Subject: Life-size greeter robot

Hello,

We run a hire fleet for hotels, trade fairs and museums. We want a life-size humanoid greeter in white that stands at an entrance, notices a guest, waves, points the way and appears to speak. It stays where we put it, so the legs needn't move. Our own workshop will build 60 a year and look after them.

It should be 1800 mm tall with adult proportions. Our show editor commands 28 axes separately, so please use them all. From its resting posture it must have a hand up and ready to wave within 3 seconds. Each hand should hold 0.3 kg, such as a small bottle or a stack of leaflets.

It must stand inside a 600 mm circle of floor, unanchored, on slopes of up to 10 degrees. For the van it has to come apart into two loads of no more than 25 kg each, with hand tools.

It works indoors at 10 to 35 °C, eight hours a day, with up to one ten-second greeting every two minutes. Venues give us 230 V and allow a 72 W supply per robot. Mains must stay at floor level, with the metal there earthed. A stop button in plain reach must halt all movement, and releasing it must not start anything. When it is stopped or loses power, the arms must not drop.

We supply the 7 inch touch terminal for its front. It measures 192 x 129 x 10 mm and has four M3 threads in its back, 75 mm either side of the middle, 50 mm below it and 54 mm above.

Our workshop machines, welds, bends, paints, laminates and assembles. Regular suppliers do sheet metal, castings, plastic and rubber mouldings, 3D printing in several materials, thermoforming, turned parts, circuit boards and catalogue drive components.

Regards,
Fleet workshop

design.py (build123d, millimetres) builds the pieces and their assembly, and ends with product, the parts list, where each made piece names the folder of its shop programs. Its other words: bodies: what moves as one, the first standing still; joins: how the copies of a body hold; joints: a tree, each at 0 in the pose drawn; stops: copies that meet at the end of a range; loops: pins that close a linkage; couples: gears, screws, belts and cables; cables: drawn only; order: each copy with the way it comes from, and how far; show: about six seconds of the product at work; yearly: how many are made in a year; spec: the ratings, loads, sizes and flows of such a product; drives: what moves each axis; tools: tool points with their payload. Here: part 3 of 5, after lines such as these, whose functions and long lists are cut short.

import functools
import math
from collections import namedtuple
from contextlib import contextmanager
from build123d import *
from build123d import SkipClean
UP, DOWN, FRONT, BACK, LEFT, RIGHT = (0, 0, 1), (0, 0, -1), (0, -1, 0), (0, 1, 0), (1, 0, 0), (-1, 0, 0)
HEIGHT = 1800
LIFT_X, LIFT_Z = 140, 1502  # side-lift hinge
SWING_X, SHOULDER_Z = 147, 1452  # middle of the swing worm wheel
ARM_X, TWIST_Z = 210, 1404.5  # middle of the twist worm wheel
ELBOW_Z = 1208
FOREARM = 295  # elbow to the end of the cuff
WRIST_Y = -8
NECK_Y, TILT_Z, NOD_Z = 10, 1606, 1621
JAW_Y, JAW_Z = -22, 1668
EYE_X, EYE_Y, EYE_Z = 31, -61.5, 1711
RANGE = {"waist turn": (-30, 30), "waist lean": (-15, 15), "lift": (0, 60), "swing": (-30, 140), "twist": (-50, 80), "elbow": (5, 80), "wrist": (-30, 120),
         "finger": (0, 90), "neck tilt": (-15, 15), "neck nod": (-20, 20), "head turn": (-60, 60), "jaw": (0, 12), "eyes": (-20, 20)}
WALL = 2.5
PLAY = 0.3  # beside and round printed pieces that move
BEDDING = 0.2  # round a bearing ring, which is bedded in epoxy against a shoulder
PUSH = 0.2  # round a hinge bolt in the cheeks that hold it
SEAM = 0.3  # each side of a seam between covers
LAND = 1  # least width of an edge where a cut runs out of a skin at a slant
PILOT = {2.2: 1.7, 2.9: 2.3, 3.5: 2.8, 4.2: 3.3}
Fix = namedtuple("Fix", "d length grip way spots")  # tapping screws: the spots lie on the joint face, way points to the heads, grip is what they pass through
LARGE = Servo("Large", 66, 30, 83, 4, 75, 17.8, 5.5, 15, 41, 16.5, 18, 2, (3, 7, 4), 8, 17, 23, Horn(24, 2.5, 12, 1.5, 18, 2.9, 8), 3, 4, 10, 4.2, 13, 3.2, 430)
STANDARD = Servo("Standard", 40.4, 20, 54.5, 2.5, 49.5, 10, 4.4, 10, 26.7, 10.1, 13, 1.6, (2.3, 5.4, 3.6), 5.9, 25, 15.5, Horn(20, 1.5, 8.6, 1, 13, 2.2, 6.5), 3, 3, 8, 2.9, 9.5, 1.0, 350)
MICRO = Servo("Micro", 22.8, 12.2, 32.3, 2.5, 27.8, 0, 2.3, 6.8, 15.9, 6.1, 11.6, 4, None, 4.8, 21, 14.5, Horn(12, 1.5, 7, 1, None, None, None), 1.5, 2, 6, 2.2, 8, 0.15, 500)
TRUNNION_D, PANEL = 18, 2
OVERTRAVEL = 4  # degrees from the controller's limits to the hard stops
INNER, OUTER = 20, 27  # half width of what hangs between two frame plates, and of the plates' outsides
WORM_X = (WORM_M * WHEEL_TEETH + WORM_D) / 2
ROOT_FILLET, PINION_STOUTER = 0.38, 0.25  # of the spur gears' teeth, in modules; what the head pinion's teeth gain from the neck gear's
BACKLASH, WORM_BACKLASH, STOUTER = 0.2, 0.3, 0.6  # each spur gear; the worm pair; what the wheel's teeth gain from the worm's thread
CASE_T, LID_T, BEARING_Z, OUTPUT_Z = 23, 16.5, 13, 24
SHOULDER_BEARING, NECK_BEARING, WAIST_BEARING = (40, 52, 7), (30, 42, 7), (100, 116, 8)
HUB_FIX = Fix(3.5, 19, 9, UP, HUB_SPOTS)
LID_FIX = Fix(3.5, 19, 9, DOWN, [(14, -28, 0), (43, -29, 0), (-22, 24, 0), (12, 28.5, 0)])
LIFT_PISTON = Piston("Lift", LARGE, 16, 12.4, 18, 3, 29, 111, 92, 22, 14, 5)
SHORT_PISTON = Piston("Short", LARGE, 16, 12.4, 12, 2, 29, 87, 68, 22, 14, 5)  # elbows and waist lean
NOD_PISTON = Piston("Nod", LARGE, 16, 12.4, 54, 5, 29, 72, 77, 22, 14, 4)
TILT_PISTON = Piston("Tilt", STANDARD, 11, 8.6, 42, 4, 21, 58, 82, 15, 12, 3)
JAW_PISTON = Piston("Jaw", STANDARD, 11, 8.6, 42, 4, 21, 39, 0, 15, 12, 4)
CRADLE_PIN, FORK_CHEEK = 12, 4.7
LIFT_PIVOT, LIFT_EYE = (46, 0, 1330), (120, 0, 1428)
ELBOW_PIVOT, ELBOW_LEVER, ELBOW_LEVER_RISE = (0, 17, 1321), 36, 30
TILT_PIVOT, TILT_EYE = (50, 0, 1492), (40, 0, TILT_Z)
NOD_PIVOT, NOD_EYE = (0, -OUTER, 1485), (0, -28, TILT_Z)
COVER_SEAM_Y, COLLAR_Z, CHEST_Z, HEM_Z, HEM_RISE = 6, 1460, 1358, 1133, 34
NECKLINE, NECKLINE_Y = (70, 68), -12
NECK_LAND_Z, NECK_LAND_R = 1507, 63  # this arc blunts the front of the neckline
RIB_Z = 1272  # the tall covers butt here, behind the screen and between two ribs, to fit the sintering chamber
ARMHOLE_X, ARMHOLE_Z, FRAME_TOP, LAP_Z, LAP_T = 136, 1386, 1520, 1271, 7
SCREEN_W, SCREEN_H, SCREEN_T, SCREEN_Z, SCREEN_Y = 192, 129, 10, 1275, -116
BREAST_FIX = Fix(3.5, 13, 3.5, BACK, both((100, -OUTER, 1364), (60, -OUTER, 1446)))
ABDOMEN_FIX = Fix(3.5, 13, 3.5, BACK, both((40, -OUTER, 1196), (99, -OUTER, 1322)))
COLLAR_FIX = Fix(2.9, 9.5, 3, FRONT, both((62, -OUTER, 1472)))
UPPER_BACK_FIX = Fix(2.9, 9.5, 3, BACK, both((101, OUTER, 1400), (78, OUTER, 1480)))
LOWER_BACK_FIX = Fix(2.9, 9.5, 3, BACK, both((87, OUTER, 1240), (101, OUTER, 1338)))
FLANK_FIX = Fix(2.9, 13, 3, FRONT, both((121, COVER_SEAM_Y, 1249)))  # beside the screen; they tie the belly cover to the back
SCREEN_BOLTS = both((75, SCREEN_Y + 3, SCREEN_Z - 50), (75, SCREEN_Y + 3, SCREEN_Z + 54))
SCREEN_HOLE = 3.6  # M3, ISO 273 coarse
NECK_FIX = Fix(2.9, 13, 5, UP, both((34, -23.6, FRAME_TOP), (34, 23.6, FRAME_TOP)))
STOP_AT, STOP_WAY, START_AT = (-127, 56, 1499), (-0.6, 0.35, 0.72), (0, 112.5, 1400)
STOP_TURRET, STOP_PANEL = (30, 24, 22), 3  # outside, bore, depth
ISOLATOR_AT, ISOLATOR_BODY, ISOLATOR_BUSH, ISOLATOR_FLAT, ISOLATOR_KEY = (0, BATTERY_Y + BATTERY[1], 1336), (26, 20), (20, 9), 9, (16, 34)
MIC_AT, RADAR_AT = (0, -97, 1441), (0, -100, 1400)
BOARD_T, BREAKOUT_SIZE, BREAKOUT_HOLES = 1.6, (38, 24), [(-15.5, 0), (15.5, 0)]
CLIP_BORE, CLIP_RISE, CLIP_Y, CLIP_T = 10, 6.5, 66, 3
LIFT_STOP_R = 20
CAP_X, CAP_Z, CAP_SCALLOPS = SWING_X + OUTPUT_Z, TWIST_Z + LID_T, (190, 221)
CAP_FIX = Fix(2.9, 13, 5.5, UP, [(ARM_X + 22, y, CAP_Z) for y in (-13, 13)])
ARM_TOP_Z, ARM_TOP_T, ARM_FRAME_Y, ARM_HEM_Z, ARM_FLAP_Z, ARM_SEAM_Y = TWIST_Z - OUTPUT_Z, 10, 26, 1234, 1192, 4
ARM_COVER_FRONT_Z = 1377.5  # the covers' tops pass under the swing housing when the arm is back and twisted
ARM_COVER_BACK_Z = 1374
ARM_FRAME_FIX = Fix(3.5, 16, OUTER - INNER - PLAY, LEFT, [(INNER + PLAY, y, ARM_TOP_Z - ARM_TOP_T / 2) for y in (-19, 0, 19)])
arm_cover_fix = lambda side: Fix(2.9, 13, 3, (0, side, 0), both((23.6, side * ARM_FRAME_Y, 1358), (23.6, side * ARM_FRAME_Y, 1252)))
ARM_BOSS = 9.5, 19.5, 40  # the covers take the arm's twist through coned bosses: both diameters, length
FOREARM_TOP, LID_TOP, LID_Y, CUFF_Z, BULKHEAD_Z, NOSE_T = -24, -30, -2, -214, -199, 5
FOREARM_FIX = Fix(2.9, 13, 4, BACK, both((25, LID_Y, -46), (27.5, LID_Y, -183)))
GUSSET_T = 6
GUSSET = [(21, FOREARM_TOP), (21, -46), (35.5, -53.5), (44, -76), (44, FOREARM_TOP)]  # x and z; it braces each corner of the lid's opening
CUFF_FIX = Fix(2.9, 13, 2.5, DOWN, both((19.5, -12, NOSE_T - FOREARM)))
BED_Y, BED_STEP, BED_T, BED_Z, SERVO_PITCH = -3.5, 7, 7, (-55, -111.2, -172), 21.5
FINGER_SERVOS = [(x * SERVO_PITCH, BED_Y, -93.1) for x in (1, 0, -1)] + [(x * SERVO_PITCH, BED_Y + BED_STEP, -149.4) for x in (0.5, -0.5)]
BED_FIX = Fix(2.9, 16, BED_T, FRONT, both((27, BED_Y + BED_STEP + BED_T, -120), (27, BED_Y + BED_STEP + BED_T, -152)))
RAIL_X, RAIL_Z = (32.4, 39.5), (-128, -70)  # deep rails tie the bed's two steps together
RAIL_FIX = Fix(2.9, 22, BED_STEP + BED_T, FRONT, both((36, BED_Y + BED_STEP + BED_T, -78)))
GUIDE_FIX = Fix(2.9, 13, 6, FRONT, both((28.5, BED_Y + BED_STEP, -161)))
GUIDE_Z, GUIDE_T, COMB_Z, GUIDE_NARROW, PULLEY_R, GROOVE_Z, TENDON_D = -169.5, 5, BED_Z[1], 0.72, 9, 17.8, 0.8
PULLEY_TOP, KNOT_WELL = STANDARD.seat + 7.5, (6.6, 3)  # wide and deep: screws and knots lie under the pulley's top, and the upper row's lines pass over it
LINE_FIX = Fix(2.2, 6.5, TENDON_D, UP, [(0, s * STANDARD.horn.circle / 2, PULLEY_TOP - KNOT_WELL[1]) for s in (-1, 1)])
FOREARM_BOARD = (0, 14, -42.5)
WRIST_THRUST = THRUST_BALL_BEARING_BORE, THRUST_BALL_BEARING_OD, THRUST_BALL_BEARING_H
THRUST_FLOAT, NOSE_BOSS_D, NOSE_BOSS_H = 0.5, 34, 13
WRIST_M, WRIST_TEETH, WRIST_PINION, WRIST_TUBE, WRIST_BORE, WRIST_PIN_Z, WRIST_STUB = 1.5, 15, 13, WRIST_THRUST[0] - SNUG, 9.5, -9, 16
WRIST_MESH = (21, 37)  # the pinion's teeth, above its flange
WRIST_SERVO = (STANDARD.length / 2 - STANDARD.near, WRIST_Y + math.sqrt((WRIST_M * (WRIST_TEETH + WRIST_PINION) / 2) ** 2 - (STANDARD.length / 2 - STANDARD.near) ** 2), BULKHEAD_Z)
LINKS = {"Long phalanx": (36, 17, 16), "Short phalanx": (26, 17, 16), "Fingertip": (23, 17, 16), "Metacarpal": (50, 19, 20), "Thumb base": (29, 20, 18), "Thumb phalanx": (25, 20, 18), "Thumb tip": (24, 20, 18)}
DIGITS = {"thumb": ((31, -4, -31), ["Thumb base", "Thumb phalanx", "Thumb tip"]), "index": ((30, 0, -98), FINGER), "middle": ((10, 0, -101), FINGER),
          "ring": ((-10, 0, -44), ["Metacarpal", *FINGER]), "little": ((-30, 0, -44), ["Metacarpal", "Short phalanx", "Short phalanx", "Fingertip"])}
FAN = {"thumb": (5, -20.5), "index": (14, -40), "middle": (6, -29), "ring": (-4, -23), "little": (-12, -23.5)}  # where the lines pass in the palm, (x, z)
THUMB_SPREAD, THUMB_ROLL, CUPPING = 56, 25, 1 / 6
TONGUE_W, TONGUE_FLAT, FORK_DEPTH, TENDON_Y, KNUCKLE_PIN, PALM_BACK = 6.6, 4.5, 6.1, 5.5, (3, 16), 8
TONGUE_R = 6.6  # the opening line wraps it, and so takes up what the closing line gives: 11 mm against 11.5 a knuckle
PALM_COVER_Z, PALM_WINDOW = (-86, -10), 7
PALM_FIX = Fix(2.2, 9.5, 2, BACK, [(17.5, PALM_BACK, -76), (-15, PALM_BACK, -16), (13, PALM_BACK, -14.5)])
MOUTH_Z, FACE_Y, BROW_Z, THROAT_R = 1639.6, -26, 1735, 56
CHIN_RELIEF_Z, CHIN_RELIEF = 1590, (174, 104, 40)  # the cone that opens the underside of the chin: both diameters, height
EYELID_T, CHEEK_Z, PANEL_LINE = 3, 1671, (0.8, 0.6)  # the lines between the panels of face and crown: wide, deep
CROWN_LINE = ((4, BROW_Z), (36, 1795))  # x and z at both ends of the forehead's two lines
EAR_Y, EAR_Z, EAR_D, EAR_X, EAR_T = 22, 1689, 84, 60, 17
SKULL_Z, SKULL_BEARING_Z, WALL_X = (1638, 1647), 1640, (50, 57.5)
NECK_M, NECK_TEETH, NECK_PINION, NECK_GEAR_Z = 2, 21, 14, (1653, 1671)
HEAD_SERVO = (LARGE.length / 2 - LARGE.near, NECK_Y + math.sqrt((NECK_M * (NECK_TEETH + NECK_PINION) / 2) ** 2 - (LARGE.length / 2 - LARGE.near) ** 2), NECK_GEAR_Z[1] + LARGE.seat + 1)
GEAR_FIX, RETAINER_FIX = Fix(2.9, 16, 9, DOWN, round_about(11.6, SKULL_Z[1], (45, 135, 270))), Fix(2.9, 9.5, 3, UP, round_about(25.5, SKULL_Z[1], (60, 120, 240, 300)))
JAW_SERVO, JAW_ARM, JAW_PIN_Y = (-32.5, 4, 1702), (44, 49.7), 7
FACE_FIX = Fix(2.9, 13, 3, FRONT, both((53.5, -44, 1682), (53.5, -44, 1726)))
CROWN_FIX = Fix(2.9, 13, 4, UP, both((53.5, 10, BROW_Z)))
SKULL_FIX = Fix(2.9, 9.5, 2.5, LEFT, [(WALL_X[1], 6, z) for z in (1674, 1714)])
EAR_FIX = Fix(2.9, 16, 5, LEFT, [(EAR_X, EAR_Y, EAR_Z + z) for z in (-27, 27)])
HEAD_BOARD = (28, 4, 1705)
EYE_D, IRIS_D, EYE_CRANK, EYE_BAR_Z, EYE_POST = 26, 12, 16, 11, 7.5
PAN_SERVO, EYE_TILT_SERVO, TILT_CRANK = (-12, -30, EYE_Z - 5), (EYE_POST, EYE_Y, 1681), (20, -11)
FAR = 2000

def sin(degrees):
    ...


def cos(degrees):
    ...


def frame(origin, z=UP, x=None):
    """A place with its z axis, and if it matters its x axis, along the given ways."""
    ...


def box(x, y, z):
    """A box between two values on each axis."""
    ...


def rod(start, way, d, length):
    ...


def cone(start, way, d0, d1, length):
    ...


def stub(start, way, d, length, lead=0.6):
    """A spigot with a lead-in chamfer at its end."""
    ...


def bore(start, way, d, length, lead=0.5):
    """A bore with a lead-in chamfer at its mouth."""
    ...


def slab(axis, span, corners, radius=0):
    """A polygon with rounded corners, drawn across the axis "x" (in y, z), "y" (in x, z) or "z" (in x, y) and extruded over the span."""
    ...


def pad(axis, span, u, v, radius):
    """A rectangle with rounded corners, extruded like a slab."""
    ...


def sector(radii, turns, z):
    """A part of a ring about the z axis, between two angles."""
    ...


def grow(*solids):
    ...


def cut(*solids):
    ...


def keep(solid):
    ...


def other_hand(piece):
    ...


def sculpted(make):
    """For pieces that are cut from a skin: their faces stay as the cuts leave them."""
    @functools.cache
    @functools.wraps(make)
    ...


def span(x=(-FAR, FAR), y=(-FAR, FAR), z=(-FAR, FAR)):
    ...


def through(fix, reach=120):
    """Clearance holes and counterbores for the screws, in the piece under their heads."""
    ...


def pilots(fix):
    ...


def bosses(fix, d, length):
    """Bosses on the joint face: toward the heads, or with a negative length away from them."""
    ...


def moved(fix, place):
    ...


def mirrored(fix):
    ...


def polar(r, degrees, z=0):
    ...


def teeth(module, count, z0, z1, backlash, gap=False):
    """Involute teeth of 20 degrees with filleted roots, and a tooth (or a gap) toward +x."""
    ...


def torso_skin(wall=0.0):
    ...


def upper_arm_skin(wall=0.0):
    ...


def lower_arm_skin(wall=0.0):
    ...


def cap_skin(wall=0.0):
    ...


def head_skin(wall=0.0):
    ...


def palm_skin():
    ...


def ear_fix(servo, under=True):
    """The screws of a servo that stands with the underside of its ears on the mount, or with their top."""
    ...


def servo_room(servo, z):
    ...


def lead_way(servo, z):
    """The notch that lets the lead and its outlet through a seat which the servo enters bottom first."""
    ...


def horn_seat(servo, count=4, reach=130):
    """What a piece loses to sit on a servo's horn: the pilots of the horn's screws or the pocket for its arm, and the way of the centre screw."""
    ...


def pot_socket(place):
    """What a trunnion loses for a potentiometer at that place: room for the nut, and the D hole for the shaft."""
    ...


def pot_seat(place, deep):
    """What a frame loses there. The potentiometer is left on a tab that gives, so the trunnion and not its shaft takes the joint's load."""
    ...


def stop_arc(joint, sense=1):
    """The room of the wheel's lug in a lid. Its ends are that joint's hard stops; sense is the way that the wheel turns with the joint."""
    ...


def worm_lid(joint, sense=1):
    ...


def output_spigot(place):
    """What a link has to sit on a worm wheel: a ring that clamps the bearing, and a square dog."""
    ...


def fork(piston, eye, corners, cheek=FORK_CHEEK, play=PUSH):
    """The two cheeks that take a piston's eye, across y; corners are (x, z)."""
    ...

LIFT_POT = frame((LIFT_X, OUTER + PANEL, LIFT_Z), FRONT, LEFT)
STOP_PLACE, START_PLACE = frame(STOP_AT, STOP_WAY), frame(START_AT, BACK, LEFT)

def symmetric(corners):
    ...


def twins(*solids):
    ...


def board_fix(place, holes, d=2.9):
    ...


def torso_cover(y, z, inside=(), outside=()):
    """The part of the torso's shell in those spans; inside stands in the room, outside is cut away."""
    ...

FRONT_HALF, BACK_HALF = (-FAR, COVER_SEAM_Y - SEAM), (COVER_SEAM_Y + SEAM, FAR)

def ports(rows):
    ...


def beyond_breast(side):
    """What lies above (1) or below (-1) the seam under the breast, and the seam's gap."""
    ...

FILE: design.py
def armhole_lands():
    """What the wall loses on its inside in front of each armhole, where it would run out to a feather."""
    mouth = (torso_skin(WALL) & box((100, ARMHOLE_X - LAND), (-FAR, 0), (ARMHOLE_Z + 5, FAR))).faces().filter_by(GeomType.PLANE).sort_by(Axis.X)[-1]
    return twins(Solid.extrude(mouth.moved(Pos(-5, 0, 0)), (10, 0, 0)))


@sculpted
def make_collar_cover():
    neck_land = rod((0, NECKLINE_Y - NECKLINE[1] - 10, NECK_LAND_Z + NECK_LAND_R), BACK, 2 * NECK_LAND_R, 40)
    return torso_cover(FRONT_HALF, (COLLAR_Z + SEAM, FAR), bosses(COLLAR_FIX, 11.5, 100), [*through(COLLAR_FIX), *ports([2]), *armhole_lands(), neck_land])


@sculpted
def make_chest_cover():
    seats = rod(MIC_AT, FRONT, 15, 30), pad("y", (RADAR_AT[1], -140), (-12, 12), (RADAR_AT[2] - 6, RADAR_AT[2] + 6), 2)
    return torso_cover(FRONT_HALF, (CHEST_Z - 10, COLLAR_Z - SEAM), [*bosses(BREAST_FIX, 10, -110), *seats], [beyond_breast(-1), *pilots(BREAST_FIX), bore(MIC_AT, FRONT, 9.8, 4.5), *ports([0, 1]), *armhole_lands()])


def flank_posts(d, length):
    """The posts of the flank screws, each with a web to the skin."""
    x, y, z = FLANK_FIX.spots[0]
    return twins(bosses(FLANK_FIX, d, length)[0].fuse(box((x, x + 40), (y, y - length), (z - 1, z + 1))))


def screen_cover(heights, *outside, inside=()):
    x, z = SCREEN_W / 2, SCREEN_H / 2
    tray, pocket = (pad("y", (y, -140), (-x - more, x + more), (SCREEN_Z - z - more, SCREEN_Z + z + more), 6 + more) for y, more in ((SCREEN_Y + 3, 3), (SCREEN_Y, 0.4)))
    posts = [rod(p, FRONT, 10, 110) for p in ABDOMEN_FIX.spots]
    holes = [*pilots(ABDOMEN_FIX), *[hole for p in SCREEN_BOLTS for hole in (rod(p, FRONT, SCREEN_HOLE, 10), rod(p, BACK, 7, 20))], pad("y", (-100, -140), (-55, 55), (SCREEN_Z - 40, SCREEN_Z + 40), 8)]
    with BuildPart() as cover:
        grow(torso_cover(FRONT_HALF, heights, [tray, *posts, *inside], [pocket, *outside]))
        grow(*[rod((u, SCREEN_Y, v), BACK, 14, 6) for u, _, v in SCREEN_BOLTS if heights[0] < v < heights[1]])  # the screen seats on these pads
        cut(*holes)
    return cover.part


@sculpted
def make_abdomen_cover():
    return screen_cover((RIB_Z, CHEST_Z + 12), beyond_breast(1))


@sculpted
def make_belly_cover():
    with BuildPart() as cover:
        grow(screen_cover((0, RIB_Z), inside=flank_posts(9.5, 110)))
        grow(*bosses(FLANK_FIX, 8, 2))
        cut(*through(FLANK_FIX))
    return cover.part


def vents(z, count):
    return twins(*[pad("y", (60, 140), (14, 56), (z + 9 * k, z + 9 * k + 4), 1.9) for k in range(count)])


@sculpted
def make_upper_back_cover():
    turret = rod((0, 0, -STOP_TURRET[2]), UP, STOP_TURRET[0] + 3, 2 * STOP_TURRET[2]).moved(STOP_PLACE)
    with BuildPart() as cover:
        grow(torso_cover(BACK_HALF, (CHEST_Z + SEAM, FAR), bosses(UPPER_BACK_FIX, 11.5, 100), [*through(UPPER_BACK_FIX), *vents(1440, 4)]))
        grow(rod(START_AT, FRONT, 20, 4))
        cut(turret, bore(START_AT, FRONT, 12.3, 6, 0.3))
    return cover.part


@sculpted
def make_middle_back_cover():
    return torso_cover(BACK_HALF, (RIB_Z, CHEST_Z - SEAM), bosses(LOWER_BACK_FIX, 11.5, 100), [*through(LOWER_BACK_FIX), rod(ISOLATOR_AT, BACK, ISOLATOR_KEY[0] + 3, 40)])


@sculpted
def make_lower_back_cover():
    with BuildPart() as cover:
        grow(torso_cover(BACK_HALF, (0, RIB_Z), [*bosses(LOWER_BACK_FIX, 11.5, 100), *flank_posts(8, -110)], [*through(LOWER_BACK_FIX), *vents(1220, 4)]))
        grow(*bosses(FLANK_FIX, 7, -2))
        cut(*pilots(FLANK_FIX))
    return cover.part


# ================================================================ Shoulder and upper arm
SWING_DRIVE, SWING_SENSE = frame((SWING_X, 0, SHOULDER_Z), LEFT, DOWN), -1  # its wheel turns backward as the arm rises
TWIST_DRIVE = frame((ARM_X, 0, TWIST_Z), DOWN, RIGHT)  # takes the housing of the other hand
SERVO_TAIL = LARGE.length - LARGE.near - WORM_X  # from a wheel's axis to the long end of its servo, where the cable clip stands
SWING_CLIP, TWIST_CLIP = frame((SWING_X, CLIP_Y, SHOULDER_Z + SERVO_TAIL), UP, LEFT), frame((ARM_X - SERVO_TAIL, CLIP_Y, TWIST_Z), RIGHT, DOWN)


@functools.cache
def make_swing_lid_left():
    """Inner half of the swing housing, with the side-lift hinge and the fork for its piston."""
    face, (x, _, z) = SWING_X - LID_T, LIFT_EYE
    with BuildPart() as lid:
        grow(worm_lid("swing", SWING_SENSE).moved(SWING_DRIVE))
        grow(box((face, SWING_X), (-INNER, INNER), (SHOULDER_Z + 27, LIFT_Z)), rod((LIFT_X, -INNER, LIFT_Z), BACK, 23, 2 * INNER))
        grow(*[stub((LIFT_X, s * INNER, LIFT_Z), (0, s, 0), TRUNNION_D, OUTER - INNER - PLAY) for s in (-1, 1)])
        grow(*fork(LIFT_PISTON, LIFT_EYE, [(face + 1, z + 13), (x, z + 7.5), (x, z - 7.5), (face + 1, z - 16)]))
        stop = (-55, 90 - RANGE["lift"][1] - OVERTRAVEL)  # it meets the frames' shoulders while the nut is still on its screw
        grow(*[sector((r, LIFT_STOP_R), stop, (-wide, wide)).moved(frame((LIFT_X, 0, LIFT_Z), FRONT, LEFT)) for r, wide in ((5, INNER), (13 + PLAY, OUTER))])
        cut(*pot_socket(LIFT_POT), stop_arc("swing", SWING_SENSE).moved(SWING_DRIVE))
    return lid.part


def make_swing_lid_right():
    return other_hand(make_swing_lid_left())


@functools.cache
def make_twist_lid_left():
    """Upper half of the twist housing, with the bracket that sits on the swing wheel."""
    with BuildPart() as lid:
        grow(other_hand(worm_lid("twist")).moved(TWIST_DRIVE))
        grow(slab("x", (CAP_X, CAP_X + 8), [(-26, TWIST_Z), (26, TWIST_Z), (26, SHOULDER_Z), (-26, SHOULDER_Z)]), rod((CAP_X, 0, SHOULDER_Z), LEFT, 52, 8), *output_spigot(SWING_DRIVE))
        grow(pad("z", (TWIST_Z + 9, CAP_Z), (CAP_X, ARM_X - 14), (-33, 33), 3), *[slab("y", (s * 16, s * 22), [(CAP_X + 7, CAP_Z - 1), (ARM_X + 6, CAP_Z - 1), (CAP_X + 7, SHOULDER_Z + 12)]) for s in (-1, 1)])
        cut(*through(moved(HUB_FIX, SWING_DRIVE), 4), *pilots(CAP_FIX), *[h.mirror(Plane.YZ).moved(TWIST_DRIVE) for h in (*through(LID_FIX, 60), stop_arc("twist"))])
    return lid.part


def make_twist_lid_right():
    return other_hand(make_twist_lid_left())


@sculpted
def make_shoulder_cap():
    """Black cap with two slots and a scalloped hem in front and behind; the same on both shoulders."""
    slots = [slab("y", (s * 12, s * 50), corners, 3) for s in (-1, 1) for corners in ([(184, 1431), (199, 1431), (197, 1470), (186, 1474)], [(207, 1431), (227, 1431), (222, 1449), (207, 1465)])]
    with BuildPart() as cap:
        grow(cap_skin() & span(x=(CAP_X, FAR), z=(CAP_Z, FAR)))
        cut(cap_skin(WALL).cut(*bosses(CAP_FIX, 9.5, 60)))
        cut(*slots, *[pad("y", (s * 19, s * 50), (x - 8, x + 8), (CAP_Z - 5, CAP_Z + 4), 3.5) for s in (-1, 1) for x in CAP_SCALLOPS], *through(CAP_FIX))
    return cap.part


ARM_OUTPUT = frame((0, 0, TWIST_Z), DOWN, RIGHT)
ELBOW_POT = frame((OUTER + PANEL, 0, ELBOW_Z), RIGHT, UP)

def make_arm_top():
    with BuildPart() as top:
        grow(pad("z", (ARM_TOP_Z - ARM_TOP_T, ARM_TOP_Z), (-INNER - PLAY, INNER + PLAY), (-ARM_FRAME_Y, ARM_FRAME_Y), 2))
        grow(rod((0, 0, ARM_TOP_Z), UP, 43.5, OUTPUT_Z - BEARING_Z - SHOULDER_BEARING[2]), output_spigot(ARM_OUTPUT)[1])
        cut(*through(moved(HUB_FIX, ARM_OUTPUT)), *pilots(ARM_FRAME_FIX), *pilots(mirrored(ARM_FRAME_FIX)))
    return top.part


def make_arm_frame():
    """Side plate of the upper arm; turned round, it serves on either side."""
    x, y = (INNER + PLAY, OUTER), ARM_FRAME_Y
    with BuildPart() as plate:
        grow(slab("x", x, symmetric([(13, ELBOW_Z), (y, 1244), (y, ARM_TOP_Z)])), rod((x[0], 0, ELBOW_Z), LEFT, 26, OUTER + PANEL - x[0]))
        cut(*pot_seat(ELBOW_POT, OUTER - x[0]), *[bore((x[0], s * ELBOW_PIVOT[1], ELBOW_PIVOT[2]), LEFT, CRADLE_PIN + PLAY, 8) for s in (-1, 1)])
        cut(pad("x", (0, 40), (-12, 12), (1246, 1304), 8), pad("x", (0, 40), (-12, 12), (1336, 1362), 8), *through(ARM_FRAME_FIX), *pilots(arm_cover_fix(-1)), *pilots(arm_cover_fix(1)))
    return plate.part


def arm_cover(side, top):
    """The two covers close the side plates into a box."""
    fix = arm_cover_fix(side)
    with BuildPart() as cover:
        grow(upper_arm_skin() & span(y=(ARM_SEAM_Y + side * SEAM, side * FAR), z=(ARM_FLAP_Z, top)))
        cut(upper_arm_skin(WALL).cut(*[cone(p, fix.way, *ARM_BOSS) for p in fix.spots], box((-50, 50), (side * (ARM_FRAME_Y + 0.5), side * 70), (top - WALL, FAR))))
        cut(pad("y", (-70, 70), (-35, 35), (1100, ARM_HEM_Z), 4), *through(fix))
        if side > 0:
            cut(pad("z", (1366, FAR), (-12, 12), (20, 70), 3))  # the leads come in here
    return cover.part


@sculpted
def make_arm_cover_front():
    return arm_cover(-1, ARM_COVER_FRONT_Z)


@sculpted
def make_arm_cover_back():
    return arm_cover(1, ARM_COVER_BACK_Z)


# ================================================================ Forearm and wrist; z from the elbow, the palm's side is -y
ELBOW_EYE = (0, ELBOW_LEVER * cos(ELBOW_LEVER_RISE), ELBOW_LEVER * sin(ELBOW_LEVER_RISE))
WRIST_SERVO_PLACE = frame(WRIST_SERVO, DOWN, LEFT)
FOREARM_BOARD_PLACE = frame(FOREARM_BOARD, FRONT, LEFT)
finger_servo = lambda k: frame(FINGER_SERVOS[k], FRONT, DOWN)


@sculpted
def make_forearm():
    """Back shell with the elbow fork, the wrist bulkhead and two posts for the cuff. Two gussets lead the elbow's moment from the top plate into the walls."""
    _, eye_y, eye_z = ELBOW_EYE
    gap, board = SHORT_PISTON.sleeve_d / 2 + PLAY, board_fix(FOREARM_BOARD_PLACE, BREAKOUT_HOLES, 2.2)
    inside = [span(z=(LID_TOP + 1, 0)), *bosses(FOREARM_FIX, 9.5, 50), *bosses(BED_FIX, 8, -40), *bosses(RAIL_FIX, 7.5, -40), *bosses(board, 6, -40), box((-50, 50), (LID_Y, 50), (BULKHEAD_Z, BULKHEAD_Z + 7))]
    with BuildPart() as shell:
        grow(lower_arm_skin() & span(z=(CUFF_Z, FOREARM_TOP)))
        cut(lower_arm_skin(WALL).cut(*inside, *twins(slab("y", (LID_Y, LID_Y + GUSSET_T), GUSSET))))
        cut(span(y=(-FAR, LID_Y), z=(-FAR, LID_TOP)))
        grow(slab("z", (BULKHEAD_Z, BULKHEAD_Z + 7), [(-28, 0), (-25, -17), (-12, -23), (12, -23), (25, -17), (28, 0)]), *bosses(CUFF_FIX, 7.5, NOSE_T - FOREARM - BULKHEAD_Z - 1))
        grow(*[solid for s in (-1, 1) for solid in (slab("x", (s * gap, s * INNER), [(-13, 0), (-14, FOREARM_TOP - 2), (20, FOREARM_TOP - 2), (13, 0)]), rod((s * gap, 0, 0), (s, 0, 0), 26, INNER - gap), stub((s * INNER, 0, 0), (s, 0, 0), TRUNNION_D, OUTER - INNER - PLAY))])
        grow(*[c.rotate(Axis.Z, 90) for c in fork(SHORT_PISTON, (eye_y, 0, eye_z), [(0, 10), (eye_y - 3, eye_z + 7), (eye_y + 7, eye_z - 3), (22, FOREARM_TOP - 2), (0, FOREARM_TOP - 2)], play=0)])
        cut(*twins(*pot_socket(Pos(0, 0, -ELBOW_Z) * ELBOW_POT)), rod((0, -4, 0), DOWN, 12, 34), cone((0, -4, FOREARM_TOP - 1), DOWN, 12, 19, 4.5), *through(FOREARM_FIX), *pilots(BED_FIX), *pilots(RAIL_FIX), *pilots(CUFF_FIX), *pilots(board))
        cut(servo_room(STANDARD, (-10, 1)).moved(WRIST_SERVO_PLACE), lead_way(STANDARD, (-STANDARD.down, 1)).moved(WRIST_SERVO_PLACE))
        cut(*pilots(moved(ear_fix(STANDARD), WRIST_SERVO_PLACE)), bore((0, WRIST_Y, BULKHEAD_Z), UP, WRIST_TUBE + PLAY, 8))
        cut(pad("z", (CUFF_Z, BULKHEAD_Z), (-STANDARD.ears / 2 - PLAY, STANDARD.ears / 2 + PLAY), [WRIST_SERVO[1] + s * (STANDARD.width / 2 + PLAY) for s in (-1, 1)], 1.9))
        cut(box((-3.8, 3.8), (WRIST_Y, WRIST_SERVO[1]), (BULKHEAD_Z - 1, BULKHEAD_Z + 8)))  # the bore opens into the servo's window
    return shell.part


@sculpted
def make_forearm_lid():
    with BuildPart() as lid:
        grow(lower_arm_skin() & span(y=(-FAR, LID_Y), z=(CUFF_Z + SEAM, LID_TOP - SEAM)))
        cut(lower_arm_skin(WALL).cut(*bosses(FOREARM_FIX, 7.5, -50)))
        cut(*pilots(FOREARM_FIX))
    return lid.part


@sculpted
def make_cuff():
    """Its lip enters the forearm and takes the hand's side load off the two posts. Its nose holds the thrust bearing."""
    nose, (_, od, high) = (0, WRIST_Y, -FOREARM), WRIST_THRUST
    mouth = (lower_arm_skin(WALL + PLAY) & span(z=(-FOREARM, CUFF_Z))).faces().sort_by(Axis.Z)[-1]
    with BuildPart() as cuff:
        grow(lower_arm_skin() & span(z=(-FOREARM, CUFF_Z)), Solid.extrude(mouth, (0, 0, 3.5)))
        cut(lower_arm_skin(WALL) & span(z=(NOSE_T - FOREARM, CUFF_Z - 4)))
        cut(lower_arm_skin(WALL + 2.3) & span(z=(CUFF_Z - 6, CUFF_Z + 6)))
        grow(stub(Vector(nose) + Vector(0, 0, 1), UP, NOSE_BOSS_D, NOSE_BOSS_H - 1).cut(*bosses(CUFF_FIX, 7.5 + 2 * PLAY, -NOSE_BOSS_H)))
        cut(bore(nose, UP, od + 2 * THRUST_FLOAT, high - PLAY), bore(Vector(nose) + Vector(0, 0, NOSE_BOSS_H), DOWN, WRIST_TUBE + PLAY, NOSE_BOSS_H), *through(CUFF_FIX))
    return cuff.part


def tendon_start(k, side):
    """Where the two lines leave pulley k, and where they pass the comb and the guide."""
    x, y, z = FINGER_SERVOS[k]
    x, y = x + side * PULLEY_R, y - GROOVE_Z
    return [(x, y, z), *([(x * (1 + GUIDE_NARROW * 0.3) / 1.3, y, COMB_Z)] if z > COMB_Z else []), (x * GUIDE_NARROW, y, GUIDE_Z)]


def make_servo_bed():
    top, step, end = BED_Z
    with BuildPart() as bed:
        grow(pad("y", (BED_Y, BED_Y + BED_T), (-34.5, 34.5), (step - 1, top), 2), pad("y", (BED_Y + BED_STEP, BED_Y + BED_STEP + BED_T), (-33, 33), (end, step + 3), 2))
        grow(*twins(pad("y", (BED_Y, BED_Y + BED_STEP + BED_T), RAIL_X, RAIL_Z, 2)))
        grow(slab("z", (COMB_Z - 0.6, COMB_Z + 0.6), [(-33, BED_Y + 1), (-31.5, -24), (31.5, -24), (33, BED_Y + 1)]))  # comb for the lines of the upper row
        cut(*[servo_room(STANDARD, (-20, 1)).moved(finger_servo(k) * Pos(0, y, 0)) for k in range(5) for y in (-0.6, 0.6)], box((-21, 21), (-9, BED_Y + BED_STEP), (step - 3, step - 0.6)))
        cut(*[lead_way(STANDARD, (-20, 1)).moved(finger_servo(k)) for k in range(5)])
        cut(*[hole for k in range(5) for hole in pilots(moved(ear_fix(STANDARD), finger_servo(k)))], *through(BED_FIX), *through(RAIL_FIX), *pilots(GUIDE_FIX))
        cut(*[rod(Vector(tendon_start(k, s)[1]) - Vector(0, 0, 2), UP, 2, 4) for k in range(3) for s in (-1, 1)])
    return bed.part


def make_tendon_guide():
    """Gussets lead the lines' pull from the plate into two feet on the bed."""
    y, low, high, top = BED_Y + BED_STEP, GUIDE_Z - GUIDE_T / 2, GUIDE_Z + GUIDE_T / 2, GUIDE_FIX.spots[0][2] + 4.5
    with BuildPart() as guide:
        grow(slab("z", (low, high), symmetric([(32.5, y), (32.5, y - GUIDE_FIX.grip), (25, -22), (21, -25.5)])), *twins(box((21.6, 32.5), (y - GUIDE_FIX.grip, y), (low, top))))
        grow(*twins(slab("x", (21.6, 25), [(y - GUIDE_FIX.grip, top), (-18, high), (y - GUIDE_FIX.grip, high)])))
        cut(*through(GUIDE_FIX), *[bore(Vector(tendon_start(k, s)[-1]) - Vector(0, 0, GUIDE_T / 2), UP, 1.8, GUIDE_T) for k in range(5) for s in (-1, 1)])
    return guide.part


def make_pulley():
    """Each line takes three quarters of a turn, comes up through a notch, is drawn taut and is knotted round a screw, which then locks the knot. Both screws are sunk in a well across the top."""
    low, top, (wide, deep) = STANDARD.seat, PULLEY_TOP, KNOT_WELL
    with BuildPart() as pulley:
        with BuildSketch(Plane.XZ):
            Polygon((0, low), (10.3, low), (10.3, GROOVE_Z - 1.3), (PULLEY_R - 0.5, GROOVE_Z - 0.6), (PULLEY_R - 0.5, GROOVE_Z + 0.6), (10.3, GROOVE_Z + 1.3), (10.3, top), (0, top), align=None)
        revolve(axis=Axis.Z)
        cut(pad("y", (-11, 11), (-wide / 2, wide / 2), (top - deep, top + 1), 0.5))
        cut(*horn_seat(STANDARD, 2), *pilots(LINE_FIX), *[box((-0.6, 0.6), (s * (PULLEY_R - 0.4), s * 11), (GROOVE_Z, top)) for s in (-1, 1)])
    return pulley.part


def make_wrist_pinion():
    with BuildPart() as pinion:
        grow(rod((0, 0, STANDARD.seat), UP, STANDARD.horn.d, WRIST_MESH[0] - STANDARD.seat), teeth(WRIST_M, WRIST_PINION, *WRIST_MESH, BACKLASH))
        cut(*horn_seat(STANDARD))
    return pinion.part


def make_wrist_gear():
    """Hollow, so that the ten lines pass along the axis; z from the end of the cuff."""
    top, mesh = FOREARM + BULKHEAD_Z + 8, [FOREARM + BULKHEAD_Z - z for z in WRIST_MESH]
    with BuildPart() as gear:
        grow(rod((0, 0, -WRIST_STUB), UP, WRIST_TUBE, top + WRIST_STUB))
        chamfer(gear.edges().filter_by(GeomType.CIRCLE), 0.6)
        grow(rod((0, 0, NOSE_BOSS_H + PLAY), UP, 20, 4), teeth(WRIST_M, WRIST_TEETH, mesh[1], mesh[0] - 1, BACKLASH, gap=True))
        cut(bore((0, 0, top), DOWN, WRIST_BORE, top + WRIST_STUB, 1), rod((0, -10, WRIST_PIN_Z), BACK, 3, 20).rotate(Axis.Z, 90))
    return gear.part


# ================================================================ Hand
def knuckle(wide, thick, z, back, stop=None):
    """The forked end of a link, with its hinge along x at z, from `back` above it. Its square back stops the next link when straight; with stop, a slanted front meets it at that angle."""
    with BuildPart() as end:
        grow(pad("z", (z - thick / 2, z + back), (-wide / 2, wide / 2), (-thick / 2, thick / 2), 0.36 * thick))
        if stop:
            cut(span(z=(-FAR, -thick / 2 - 0.5)).moved(Pos(0, 0, z) * Rot(-stop, 0, 0)))
        else:
            keep(box((-wide, wide), (-thick, thick), (z, z + back)).fuse(rod((-wide, 0, z), LEFT, thick + 0.2, 2 * wide), box((-wide, wide), (0, thick), (z - thick, z))))
        cut(box((-TONGUE_W / 2 - PLAY, TONGUE_W / 2 + PLAY), (-thick, thick), (z - thick, z + FORK_DEPTH)), rod((-wide, 0, z), LEFT, KNUCKLE_PIN[0], 2 * wide))
        cut(rod((-TONGUE_W / 2 - PLAY, 0, z), LEFT, 2 * (TONGUE_R + TENDON_D + 0.1), TONGUE_W + 2 * PLAY) & span(y=(1 - TENDON_Y, FAR)))
    return end.part


def channels(z0, z1):
    return [rod((0, s * TENDON_Y, z0), UP, 1.8, z1 - z0) for s in (-1, 1)]


def make_link(name):
    """A link of a digit: a tongue at the origin, and a fork or a fingertip toward -z."""
    length, wide, thick = LINKS[name]
    neck = thick / 2 + 0.5
    with BuildPart() as link:
        if "tip" in name:
            grow(pad("z", (-length, -neck), (-wide / 2, wide / 2), (-thick / 2, thick / 2), 0.44 * thick))
            fillet(link.edges().group_by(Axis.Z)[0], 0.42 * thick)
            cut(rod((0, -thick, -neck - 5.5), BACK, 4, 2 * thick), *channels(-neck - 5, 0))  # the lines are knotted in the cross hole
        else:
            grow(knuckle(wide, thick, -length, length - neck) if name != "Metacarpal" else metacarpal())
            cut(*channels(-length, 0))
        grow(box((-TONGUE_W / 2, TONGUE_W / 2), (-TONGUE_FLAT, TONGUE_FLAT), (-neck - 1, 0)), rod((-TONGUE_W / 2, 0, 0), LEFT, 2 * TONGUE_R, TONGUE_W) & span(y=(-TONGUE_FLAT, FAR)))
        cut(rod((-wide, 0, 0), LEFT, KNUCKLE_PIN[0] + PLAY, 2 * wide))
    return link.part


def metacarpal():
    """Thick like the palm, and ending in a finger's knuckle."""
    length, wide, thick = LINKS["Metacarpal"]
    with BuildPart() as bar:
        grow(pad("z", (12 - length, -thick / 2 - 0.5), (-wide / 2, wide / 2), (-thick / 2, thick / 2), 5))
        chamfer(bar.edges().group_by(Axis.Z)[0], 0.9)
        grow(knuckle(*LINKS["Long phalanx"][1:], -length, 14))
    return bar.part


def digit_place(name):
    root = Pos(DIGITS[name][0])
    return root * Rot(0, -THUMB_SPREAD, 0) * Rot(0, 0, -THUMB_ROLL) if name == "thumb" else root


def palm_body():
    """The left palm's outside, with the notches in which the digits hinge."""
    notches = [box((-60, -0.2), (-30, 30), (-200, DIGITS["ring"][0][2] + 11)), span(z=(-200, -88)), span(z=(-PLAY, 9)), box((-10.6, 10.6), (-40, 40), (-60, 10)).moved(digit_place("thumb"))]
    return palm_skin().cut(*notches)


PALM_COVER = box((-60, 60), (PALM_BACK, 30), PALM_COVER_Z)


@sculpted
def make_palm_left():
    with BuildPart() as palm:
        grow(palm_body())
        cut(PALM_COVER)
        grow(*[knuckle(*LINKS[links[0]][1:], 0, 15, CUPPING * RANGE["finger"][1] * (links[0] == "Metacarpal")).moved(digit_place(name)) for name, (_, links) in DIGITS.items()])
        cut(slab("y", (-7.5, 12), [(-8, -19), (9, -19), (18, -36), (35, -66), (35, -84), (3.5, -84), (3.5, -30.5), (-31.5, -30.5), (-31.5, -27)]).cut(*bosses(PALM_FIX, 5.5, -20)))  # the lines fan out here
        cut(bore((0, 0, -PLAY), DOWN, WRIST_TUBE + PLAY, WRIST_STUB - PLAY), rod((0, 0, 0), DOWN, WRIST_BORE + 2, 22), rod((-30, 0, WRIST_PIN_Z), LEFT, 3, 60), *pilots(PALM_FIX))
        cut(box((-PALM_WINDOW / 2, PALM_WINDOW / 2), (0, PALM_BACK), (-WRIST_STUB, PALM_COVER_Z[1])))  # the wrist's bore opens under the cover
        cut(*[c.moved(digit_place(name)) for name in DIGITS for c in channels(0, 17)], rod((10, 0, 0), LEFT, 4, 30).moved(digit_place("thumb")))
        for s in (-1, 1):  # passages from the wrist to the thumb
            start, end = (digit_place("thumb") * Pos(0, s * TENDON_Y, 14)).position, Vector(FAN["thumb"][0], s * 3.2, FAN["thumb"][1])
            cut(rod(start, end - start, 4, (end - start).length))
    return palm.part


@sculpted
def make_palm_cover_left():
    with BuildPart() as cover:
        grow(palm_body())
        keep(box((-60, 60), (PALM_BACK, 30), (PALM_COVER_Z[0] + SEAM, PALM_COVER_Z[1] - SEAM)))
        cut(*through(PALM_FIX), *[box((-10.3, 10.3), (-10.4, 10.4), (0, 15.3)).moved(digit_place(name)) for name in ("thumb", "ring", "little")])
    return cover.part


def make_palm_right():
    return other_hand(make_palm_left())


def make_palm_cover_right():
    return other_hand(make_palm_cover_left())


# ================================================================ Neck
COLUMN_Y, TILT_HUB, NOD_LUG, NOD_FORK = (NECK_Y - 16, NECK_Y + 16), 10.7, (12.3, 17.5), (12.2, 16.5)


def make_neck_base():
    """Bridges the chest frames, and carries the column and the collars round the tilt pistons."""
    top = FRAME_TOP + NECK_FIX.grip
    slant = Vector(TILT_EYE) - Vector(TILT_PIVOT)
    on_piston = lambda z: Vector(TILT_PIVOT) + slant * ((z - TILT_PIVOT[2]) / slant.Z)
    with BuildPart() as base:
        with BuildSketch(Plane.XY.offset(FRAME_TOP)):
            with Locations((0, -1)):
                Ellipse(59, 53)
        extrude(amount=NECK_FIX.grip)
        for z, wide, deep, y in ((top, 50, 50, NECK_Y + 10), (top + 16, 32, 36, NECK_Y + 3), (top + 40, 22, 30, NECK_Y), (TILT_Z - 13, 20, 32, NECK_Y)):
            with BuildSketch(Plane.XY.offset(z)):
                with Locations((0, y)):
                    RectangleRounded(wide, deep, 7)
        loft()
        grow(*[s for y0, y1 in ((COLUMN_Y[0], NECK_Y - TILT_HUB - PLAY), (NECK_Y + TILT_HUB + PLAY, COLUMN_Y[1])) for s in (box((-8, 8), (y0, y1), (TILT_Z - 15, TILT_Z)), rod((0, y0, TILT_Z), BACK, 16, y1 - y0))])
        grow(*twins(cone(on_piston(top - 3), slant, 28, 24, 24) & span(z=(FRAME_TOP, FAR))))
        cut(*twins(rod(on_piston(FRAME_TOP - 3), slant, 20.5, 50)), rod((0, NOD_PIVOT[1], FRAME_TOP), UP, 32, 30), rod((0, -20, TILT_Z), BACK, 5 + PUSH, 60), *through(NECK_FIX, 8))
        cut(pad("z", (FRAME_TOP, FRAME_TOP + 50), (-8, 8), (36, 70), 5), rod((0, NECK_Y + 2, FRAME_TOP), UP, 13, 62))  # the head's loom passes behind the column
    return base.part


def make_tilt_frame():
    x, gap = TILT_EYE[0], TILT_PISTON.sleeve_d / 2 + PLAY
    hub = NOD_LUG[0] - PLAY
    with BuildPart() as cross:
        grow(slab("x", (-hub, hub), [(NECK_Y + y, z) for y, z in symmetric([(TILT_HUB, TILT_Z - 6), (TILT_HUB, TILT_Z + 9), (6.5, NOD_Z + 2)])]), rod((-hub, NECK_Y, NOD_Z), LEFT, 14, 2 * hub))
        grow(*twins(slab("z", (TILT_Z - 6, TILT_Z + 6), [(hub - 1, NECK_Y + TILT_HUB), (hub - 1, NECK_Y - TILT_HUB), (23, -gap - 3.2), (x - 11, -gap - 3.2), (x - 11, gap + 3.2)])))
        grow(*twins(*fork(TILT_PISTON, TILT_EYE, [(x - 13, TILT_Z - 5.9), (x, TILT_Z - 5.9), (x, TILT_Z + 5.9), (x - 13, TILT_Z + 5.9)], 3.2)))
        cut(rod((0, -20, TILT_Z), BACK, 5 + PLAY, 60), rod((-20, NECK_Y, NOD_Z), LEFT, 5 + PLAY, 40))
    return cross.part


def make_neck_plate():
    """Nods on the tilt frame; the head turns on its hollow spigot."""
    d, _, wide = NECK_BEARING
    low, top, (_, eye_y, eye_z) = NOD_Z + 10, SKULL_Z[0] - 2, NOD_EYE
    with BuildPart() as plate:
        grow(pad("z", (low, top), (-20, 20), (eye_y - 4, NECK_Y + 18), 9), rod((0, NECK_Y, top), UP, d + 3.5, SKULL_BEARING_Z - top), stub((0, NECK_Y, SKULL_BEARING_Z), UP, d - BEDDING, wide))
        grow(*twins(slab("x", NOD_LUG, [(NECK_Y - 7, NOD_Z), (NECK_Y + 7, NOD_Z), (NECK_Y + 10, low + 1), (NECK_Y - 10, low + 1)]), rod((NOD_LUG[0], NECK_Y, NOD_Z), LEFT, 14, NOD_LUG[1] - NOD_LUG[0])))
        grow(*twins(slab("x", NOD_FORK, [(eye_y - 6, eye_z), (eye_y + 6, eye_z), (eye_y + 13, low + 1), (eye_y - 1, low + 1)]), rod((NOD_FORK[0], eye_y, eye_z), LEFT, 12, NOD_FORK[1] - NOD_FORK[0])))
        cut(rod((-30, NECK_Y, NOD_Z), LEFT, 5 + PUSH, 60), rod((-30, eye_y, eye_z), LEFT, NOD_PISTON.pin + PUSH, 60), rod((0, NECK_Y, low), UP, 14, 30), *through(GEAR_FIX, 9))
        cut(box((-4.5, 4.5), (NECK_Y, NECK_Y + 30), (low, SKULL_BEARING_Z - 1.5)))  # the loom leaves backward
    return plate.part


NECK_MESH = math.degrees(math.atan2(HEAD_SERVO[1] - NECK_Y, HEAD_SERVO[0]))
HEAD_SERVO_PLACE, JAW_SERVO_PLACE = frame(HEAD_SERVO, DOWN, LEFT), frame(JAW_SERVO, DOWN, RIGHT)
HEAD_BOARD_PLACE = frame(HEAD_BOARD, UP, LEFT)
EYE_TILT_PLACE, PAN_PLACE = frame(EYE_TILT_SERVO, LEFT, UP), frame(PAN_SERVO, UP, RIGHT)


def make_neck_gear():
    with BuildPart() as gear:
        grow(teeth(NECK_M, NECK_TEETH, *NECK_GEAR_Z, BACKLASH + PINION_STOUTER, gap=True).moved(Location((0, NECK_Y, 0), (0, 0, NECK_MESH))), rod((0, NECK_Y, SKULL_Z[1]), UP, NECK_BEARING[0] + 3.5, 8))
        cut(bore((0, NECK_Y, NECK_GEAR_Z[1]), DOWN, 14, 30, 1), *pilots(GEAR_FIX))
    return gear.part


def make_head_pinion():
    """Two horn screws, each under a tooth."""
    with BuildPart() as pinion:
        grow(teeth(NECK_M, NECK_PINION, LARGE.seat, HEAD_SERVO[2] - NECK_GEAR_Z[0], BACKLASH - PINION_STOUTER))
        cut(*horn_seat(LARGE, 2))
    return pinion.part


def make_bearing_retainer():
    with BuildPart() as retainer:
        grow(rod((0, NECK_Y, SKULL_Z[1]), UP, 58, RETAINER_FIX.grip))
        cut(rod((0, NECK_Y, SKULL_Z[1]), UP, NECK_BEARING[1] - 3.5, 5), *through(RETAINER_FIX))
    return retainer.part


# ================================================================ Head
def make_skull_frame():
    """Floor, side walls, servo seats and eye post in one piece"""
    (low, top), (x0, x1), (_, od, wide) = SKULL_Z, WALL_X, NECK_BEARING
    bridge, servo_y = JAW_SERVO[2] - STANDARD.ear_t, HEAD_SERVO[1]
    board = board_fix(HEAD_BOARD_PLACE, BREAKOUT_HOLES, 2.2)
    with BuildPart() as skull:
        grow(rod((0, NECK_Y, low), UP, 59, top - low), slab("z", (top - 5, top), symmetric([(20, -6), (48, -2), (48, 22), (40, 42), (20, 42)])))
        grow(*twins(slab("y", (-2, 22), [(43, top - 1), (48, top - 1), (x1, 1664), (x0, 1664), (x0, 1657)]), slab("x", WALL_X, [(-2, 1662), (-28, 1662), (-28, BROW_Z), (28, BROW_Z), (28, 1670), (22, 1662)])))
        grow(*twins(slab("x", (33.3, 41.5), [(servo_y - 15, top - 1), (42, top - 1), (servo_y + 14, 1672), (servo_y + 14, HEAD_SERVO[2] - LARGE.ear_t), (servo_y - 15, HEAD_SERVO[2] - LARGE.ear_t)])))
        grow(box((-x0 - 1, x0 + 1), (-9.5, 17.5), (bridge - 7, bridge)), *bosses(board, 6, bridge - HEAD_BOARD[2] - 1), *bosses(FACE_FIX, 7, -18))
        grow(slab("x", (-EYE_POST, EYE_POST), [(-18, top - 5), (-21, top), (-50, 1653), (EYE_Y + 8.5, 1660), (EYE_Y + 8.5, 1694), (EYE_Y + 4, EYE_Z), (EYE_Y - 4, EYE_Z), (EYE_Y - 8.5, 1694), (EYE_Y - 8.5, 1646), (-50, top - 5)]))
        grow(rod((-EYE_POST, EYE_Y, EYE_Z), LEFT, 8, 2 * EYE_POST), *twins(*[rod((x1, y, z), RIGHT, 8, 11) for _, y, z in EAR_FIX.spots]))
        cut(bore((0, NECK_Y, top), DOWN, od + BEDDING, wide), rod((0, NECK_Y, low), UP, od - 3.5, 9), servo_room(STANDARD, (-1, 12)).moved(JAW_SERVO_PLACE), box((0, 11.7), (-8.5, 8.5), (-1, 12)).moved(JAW_SERVO_PLACE), servo_room(MICRO, (-20, 1)).moved(EYE_TILT_PLACE))
        cut(rod((-20, EYE_Y, EYE_Z), LEFT, 3, 40), *twins(rod((x0, JAW_Y, JAW_Z), LEFT, 4, 10), pad("x", (45, 60), (-19, -1), (1704, 1724), 5), *pilots(SKULL_FIX), *pilots(EAR_FIX)))
        fixes = RETAINER_FIX, FACE_FIX, CROWN_FIX, board, moved(ear_fix(LARGE, False), HEAD_SERVO_PLACE), moved(ear_fix(STANDARD, False), JAW_SERVO_PLACE), moved(ear_fix(MICRO), EYE_TILT_PLACE)
        cut(*[hole for fix in fixes for hole in pilots(fix)])
    return skull.part


def panel_lines(*strips):
    """Shallow grooves, where thin strips cross the head's skin."""
    return [strip - head_skin(PANEL_LINE[1]) for strip in strips]


@sculpted
def make_face():
    with BuildPart() as face:
        grow(head_skin() & span(y=(-FAR, FACE_Y - SEAM), z=(MOUTH_Z + 0.6, BROW_Z - SEAM)))
        cut(head_skin(WALL).cut(*bosses(FACE_FIX, 9, 40)))
        cut(*panel_lines(*twins(box((21, 90), (-110, 0), (CHEEK_Z, CHEEK_Z + PANEL_LINE[0])))))
        grow(*twins(Solid.make_sphere(EYE_D / 2 + 0.7 + EYELID_T, Plane((EYE_X, EYE_Y, EYE_Z))) & span(y=(-FAR, EYE_Y - 7))))  # eyelids
        lids = [Edge.make_three_point_arc((EYE_X - 12.5, EYE_Y, EYE_Z - 1), (EYE_X, EYE_Y, EYE_Z + rise), (EYE_X + 12.5, EYE_Y, EYE_Z)) for rise in (6, -5)]
        cut(*twins(Solid.extrude(Face(Wire(lids)), (0, -40, 0))))
        cut(*twins(Solid.make_sphere(EYE_D / 2 + 0.7, Plane((EYE_X, EYE_Y, EYE_Z))), rod((7.5, -90.5, 1660), (0, 0.25, 1), 4.5, 14)), *through(FACE_FIX))  # eye sockets, nostrils
    return face.part


@sculpted
def make_jaw():
    x0, x1 = JAW_ARM
    with BuildPart() as jaw:
        grow(head_skin() & span(y=(-FAR, -20), z=(0, MOUTH_Z - 0.6)))
        cut(head_skin(WALL).cut(*twins(box((x0 + 1, 70), (-36, -26), (1626, 1650)))))
        cut(cone((0, NECK_Y, 1585), UP, 2 * THROAT_R + 36, 2 * THROAT_R - 12, 60))  # clear of the neck's pistons
        cut(cone((0, NECK_Y, CHIN_RELIEF_Z), UP, *CHIN_RELIEF))  # and of their sleeves, when the head is bowed with the mouth open
        grow(*twins(slab("x", JAW_ARM, [(-35, 1634), (-27, 1634), (JAW_Y + 5, JAW_Z - 1), (JAW_Y - 5, JAW_Z + 1)]), rod((x0, JAW_Y, JAW_Z), LEFT, 11, x1 - x0)))
        grow(pad("x", (-x1, -x0), (JAW_Y, JAW_PIN_Y + 5), (JAW_Z - 4.5, JAW_Z + 4.5), 2), stub((-x0, JAW_PIN_Y, JAW_Z), LEFT, JAW_PISTON.pin, 3, 0.4))  # lever and pin for the nut
        cut(rod((-60, JAW_Y, JAW_Z), LEFT, 4 + PLAY, 120))
    return jaw.part


@sculpted
def make_skull_top():
    (x0, z0), (x1, z1), wide = *CROWN_LINE, PANEL_LINE[0]
    with BuildPart() as top:
        grow(head_skin() & span(z=(BROW_Z, FAR)))
        cut(head_skin(WALL).cut(*bosses(CROWN_FIX, 9.5, 60)))
        cut(*through(CROWN_FIX))
        cut(*panel_lines(*twins(slab("y", (-110, NECK_Y), [(x0, z0 - 1), (x0 + wide, z0 - 1), (x1 + wide, z1), (x1, z1)])), box((-90, 90), (FACE_Y - wide / 2, FACE_Y + wide / 2), (z0 - 1, HEIGHT))))
    return top.part


@sculpted
def make_skull_back():
    ear = lambda x, d: rod((x, EAR_Y, EAR_Z), LEFT, d, 40)
    with BuildPart() as back:
        grow(head_skin() & slab("x", (-100, 100), [(FACE_Y + SEAM, MOUTH_Z + 3), (0, MOUTH_Z + 3), (120, 1672), (120, BROW_Z - SEAM), (FACE_Y + SEAM, BROW_Z - SEAM)]))
        cut(head_skin(WALL).cut(*twins(ear(WALL_X[1], EAR_D + 6))))
        cut(*twins(ear(EAR_X, EAR_D + 0.8), *through(SKULL_FIX, 4), *bosses(EAR_FIX, EAR_FIX.d + 0.4, -WALL - 1), rod((50, 36, EAR_Z), LEFT, 7, 20)))
    return back.part


def make_ear():
    """Black disc with the loudspeaker's grille; z = 0 lies on the skull, x points up."""
    r, fix = EAR_D / 2, Fix(EAR_FIX.d, EAR_FIX.length, EAR_FIX.grip, UP, [(z - EAR_Z, 0, 0) for _, _, z in EAR_FIX.spots])
    with BuildPart() as ear:
        with BuildSketch(Plane.XZ):
            Polygon((r - 3, 0), (r, 0), (r, EAR_T - 7), (r - 4, EAR_T - 3), (24, EAR_T - 1), (22, EAR_T), (0, EAR_T), (0, EAR_T - 2), (17.5, EAR_T - 2), (17.5, EAR_T - 4), (20.2, EAR_T - 4), (20.2, EAR_T - 7), (r - 3, EAR_T - 9), align=None)
        revolve(axis=Axis.Z)
        grow(*bosses(fix, 9.5, EAR_T - 6))
        cut(*through(fix), *[rod(polar(radius, 360 * k / count, EAR_T - 3), UP, 3, 4) for radius, count in ((0, 1), (5, 6), (10, 12), (15, 18)) for k in range(count)])
        cut(*[rod(polar(34, 15 + 30 * k, EAR_T - 4.5), UP, 5, 5) for k in range(12)])
    return ear.part


def make_eyeball():
    """About its middle, looking toward -y; the frame's tongue enters the slot behind."""
    with BuildPart() as ball:
        Sphere(EYE_D / 2)
        grow(pad("z", (3.5, EYE_BAR_Z), (-3, 3), (6, EYE_CRANK + 3), 2.5))
        cut(box((-20, 20), (-4.5, 20), (-2.8, 2.8)), rod((0, 3 - EYE_D / 2, 0), FRONT, IRIS_D + 0.1, 4), rod((0, 0, -20), UP, 2, 40), rod((0, EYE_CRANK, 0), UP, PILOT[2.2], 20))
    return ball.part


EYE_LINK_X = EYE_POST + MICRO.seat + MICRO.web

def make_eye_frame():
    z, bar = (EYE_Z - 2.5, EYE_Z + 2.5), (EYE_Y + 17, EYE_Y + 23)
    pin = (EYE_LINK_X, EYE_Y + TILT_CRANK[0], EYE_Z + TILT_CRANK[1])
    with BuildPart() as eyes:
        grow(box((-EYE_X - 3, EYE_X + 3), bar, z), pad("z", z, (-26, 13), (bar[0], PAN_SERVO[1] + 9), 2), *twins(pad("z", z, (EYE_X - 3, EYE_X + 3), (EYE_Y - 3, bar[1]), 2.5)))
        grow(*twins(pad("x", (EYE_POST + PLAY, EYE_POST + 4.5), (EYE_Y - 4, bar[1]), (EYE_Z - 4, EYE_Z + 4), 3)), pad("x", (pin[0] - 6, pin[0]), (pin[1] - 3, pin[1] + 3), (pin[2] - 3, z[1] - 1), 1.4))
        grow(*bosses(moved(ear_fix(MICRO, False), PAN_PLACE), 5.5, -6.5))
        cut(rod((-20, EYE_Y, EYE_Z), LEFT, 3 + PLAY, 40), *twins(rod((EYE_X, EYE_Y, z[0]), UP, 2 + PLAY, 5)), rod(pin, RIGHT, PILOT[2.2], 6))
        cut(servo_room(MICRO, (-1, 12)).moved(PAN_PLACE), *pilots(moved(ear_fix(MICRO, False), PAN_PLACE)))
    return eyes.part


def make_eye_crank(length):
    z = (MICRO.seat - MICRO.horn.t, MICRO.seat + MICRO.web)
    with BuildPart() as crank:
        grow(rod((0, 0, z[0]), UP, 12, z[1] - z[0]), pad("z", z, (0, length + 3), (-3, 3), 2.5), pad("z", z, (0, MICRO.horn.d + 2), (-3.8, 3.8), 2), rod((length, 0, z[1]), DOWN, 5.6, 6))
        cut(*horn_seat(MICRO), rod((length, 0, 0), UP, PILOT[2.2], 30))
    return crank.part


TIE_PINS = [(EYE_X, EYE_Y + EYE_CRANK), (-EYE_X, EYE_Y + EYE_CRANK), (PAN_SERVO[0], PAN_SERVO[1] + EYE_CRANK)]
EYE_ROD_T, EYE_ROD_GAP = 2.5, 0.2


def make_tie_bar():
    z, y, (x1, y1) = (EYE_Z + EYE_BAR_Z + EYE_ROD_GAP, EYE_Z + EYE_BAR_Z + EYE_ROD_GAP + EYE_ROD_T), EYE_Y + EYE_CRANK, TIE_PINS[2]
    with BuildPart() as bar:
        grow(pad("z", z, (-EYE_X - 3, EYE_X + 3), (y - 3, y + 3), 2.5), pad("z", z, (-3, 3), (y - 2, y1 + 3), 1), pad("z", z, (x1 - 3, 2), (y1 - 3, y1 + 3), 2.5))
        cut(*[rod((*p, z[0]), UP, 2.45, 5) for p in TIE_PINS])
    return bar.part


def make_eye_link():
    x, y, z0, z1 = EYE_LINK_X + EYE_ROD_GAP, EYE_Y + TILT_CRANK[0], EYE_TILT_SERVO[2] + TILT_CRANK[1], EYE_Z + TILT_CRANK[1]
    with BuildPart() as link:
        grow(pad("x", (x, x + EYE_ROD_T), (y - 3, y + 3), (z0 - 3, z1 + 3), 2.5))
        cut(*[rod((x, y, z), LEFT, 2.45, 5) for z in (z0, z1)])
    return link.part


# ================================================================ Layout helpers
places, bodies, benches, servos, tags = {}, {"stand": []}, [[]], {}, {}
order, groups, joins, joints, loops, couples, stops, drives, tools, cables = benches[0], [], [], [], [], [], [], [], [], []
SIDE = {1: "left", -1: "right"}


def xyz(vector):
    return [round(c, 6) for c in Vector(vector)]


class Link(namedtuple("Link", "body at hand")):
    """The coordinates of a body as it stands; with hand = -1 they are those of the left side, mirrored in x."""

    def point(self, p):
        x, y, z = Vector(p)
        return (self.at * Pos(self.hand * x, y, z)).position

    def way(self, v):
        return self.point(v) - self.at.position

    def spin(self, axis):
        return self.way(axis) * self.hand

    def place(self, local):
        """For a piece that is symmetric in its own y."""
        plane = Plane(local)
        return frame(self.point(plane.origin), self.way(plane.z_dir), self.way(plane.x_dir))

    def within(self, local, hand=1):
        plane = Plane(local)
        return Link(self.body, frame(self.point(plane.origin), self.way(plane.z_dir), self.way(plane.x_dir) * self.hand), self.hand * hand)


def put(name, link, local=None):
    places.setdefault(name, []).append(link.at if local is None else link.place(local))
    copy = f"{name}-{len(places[name])}"
    bodies.setdefault(link.body, []).append(copy)
    return copy


def step(copies, link=None, way=None, travel=0, then=None, **more):
    """Adds a step to the order: the copies leave their place along way, and then along a second move."""
    move = {}
    if then:
        move = {"path": [xyz(link.way(Vector(way).normalized() * travel)), xyz(link.way(then))]}
    elif way:
        move = {"from": xyz(link.way(way).normalized()), "travel": travel}
    benches[-1].append({"put": copies, **move, **more})


def fit(name, link, local=None, way=None, travel=0, then=None, **more):
    copy = put(name, link, local)
    step([copy], link, way, travel, then, **more)
    return copy


@contextmanager
def bench(name, link=None, way=None, travel=0, then=None, **more):
    """What is fitted in here is built aside, and then goes on as one."""
    benches.append([])
    yield
    groups.append({"group": name, "steps": benches.pop()})
    step(["@" + name], link, way, travel, then, **more)


def hinge(name, on, at, axis, limits=None, angle=0, body=None):
    """Adds a hinge, and gives the link that it carries, turned to the angle at which it is drawn."""
    origin, spin, body = on.point(at), on.spin(axis).normalized(), body or name
    joints.append({"name": name, "type": "hinge", "on": on.body, "moves": body, "at": xyz(origin), "axis": xyz(spin), **({"range": [round(v - angle, 2) for v in limits]} if limits else {})})
    return Link(body, Pos(origin) * Location((0, 0, 0), tuple(spin), angle) * Pos(-origin) * on.at, on.hand)


def loop(first, second, at, axis, **more):
    loops.append({"between": [first.body, second.body], "at": xyz(second.point(at)), "axis": xyz(second.way(axis)), **more})
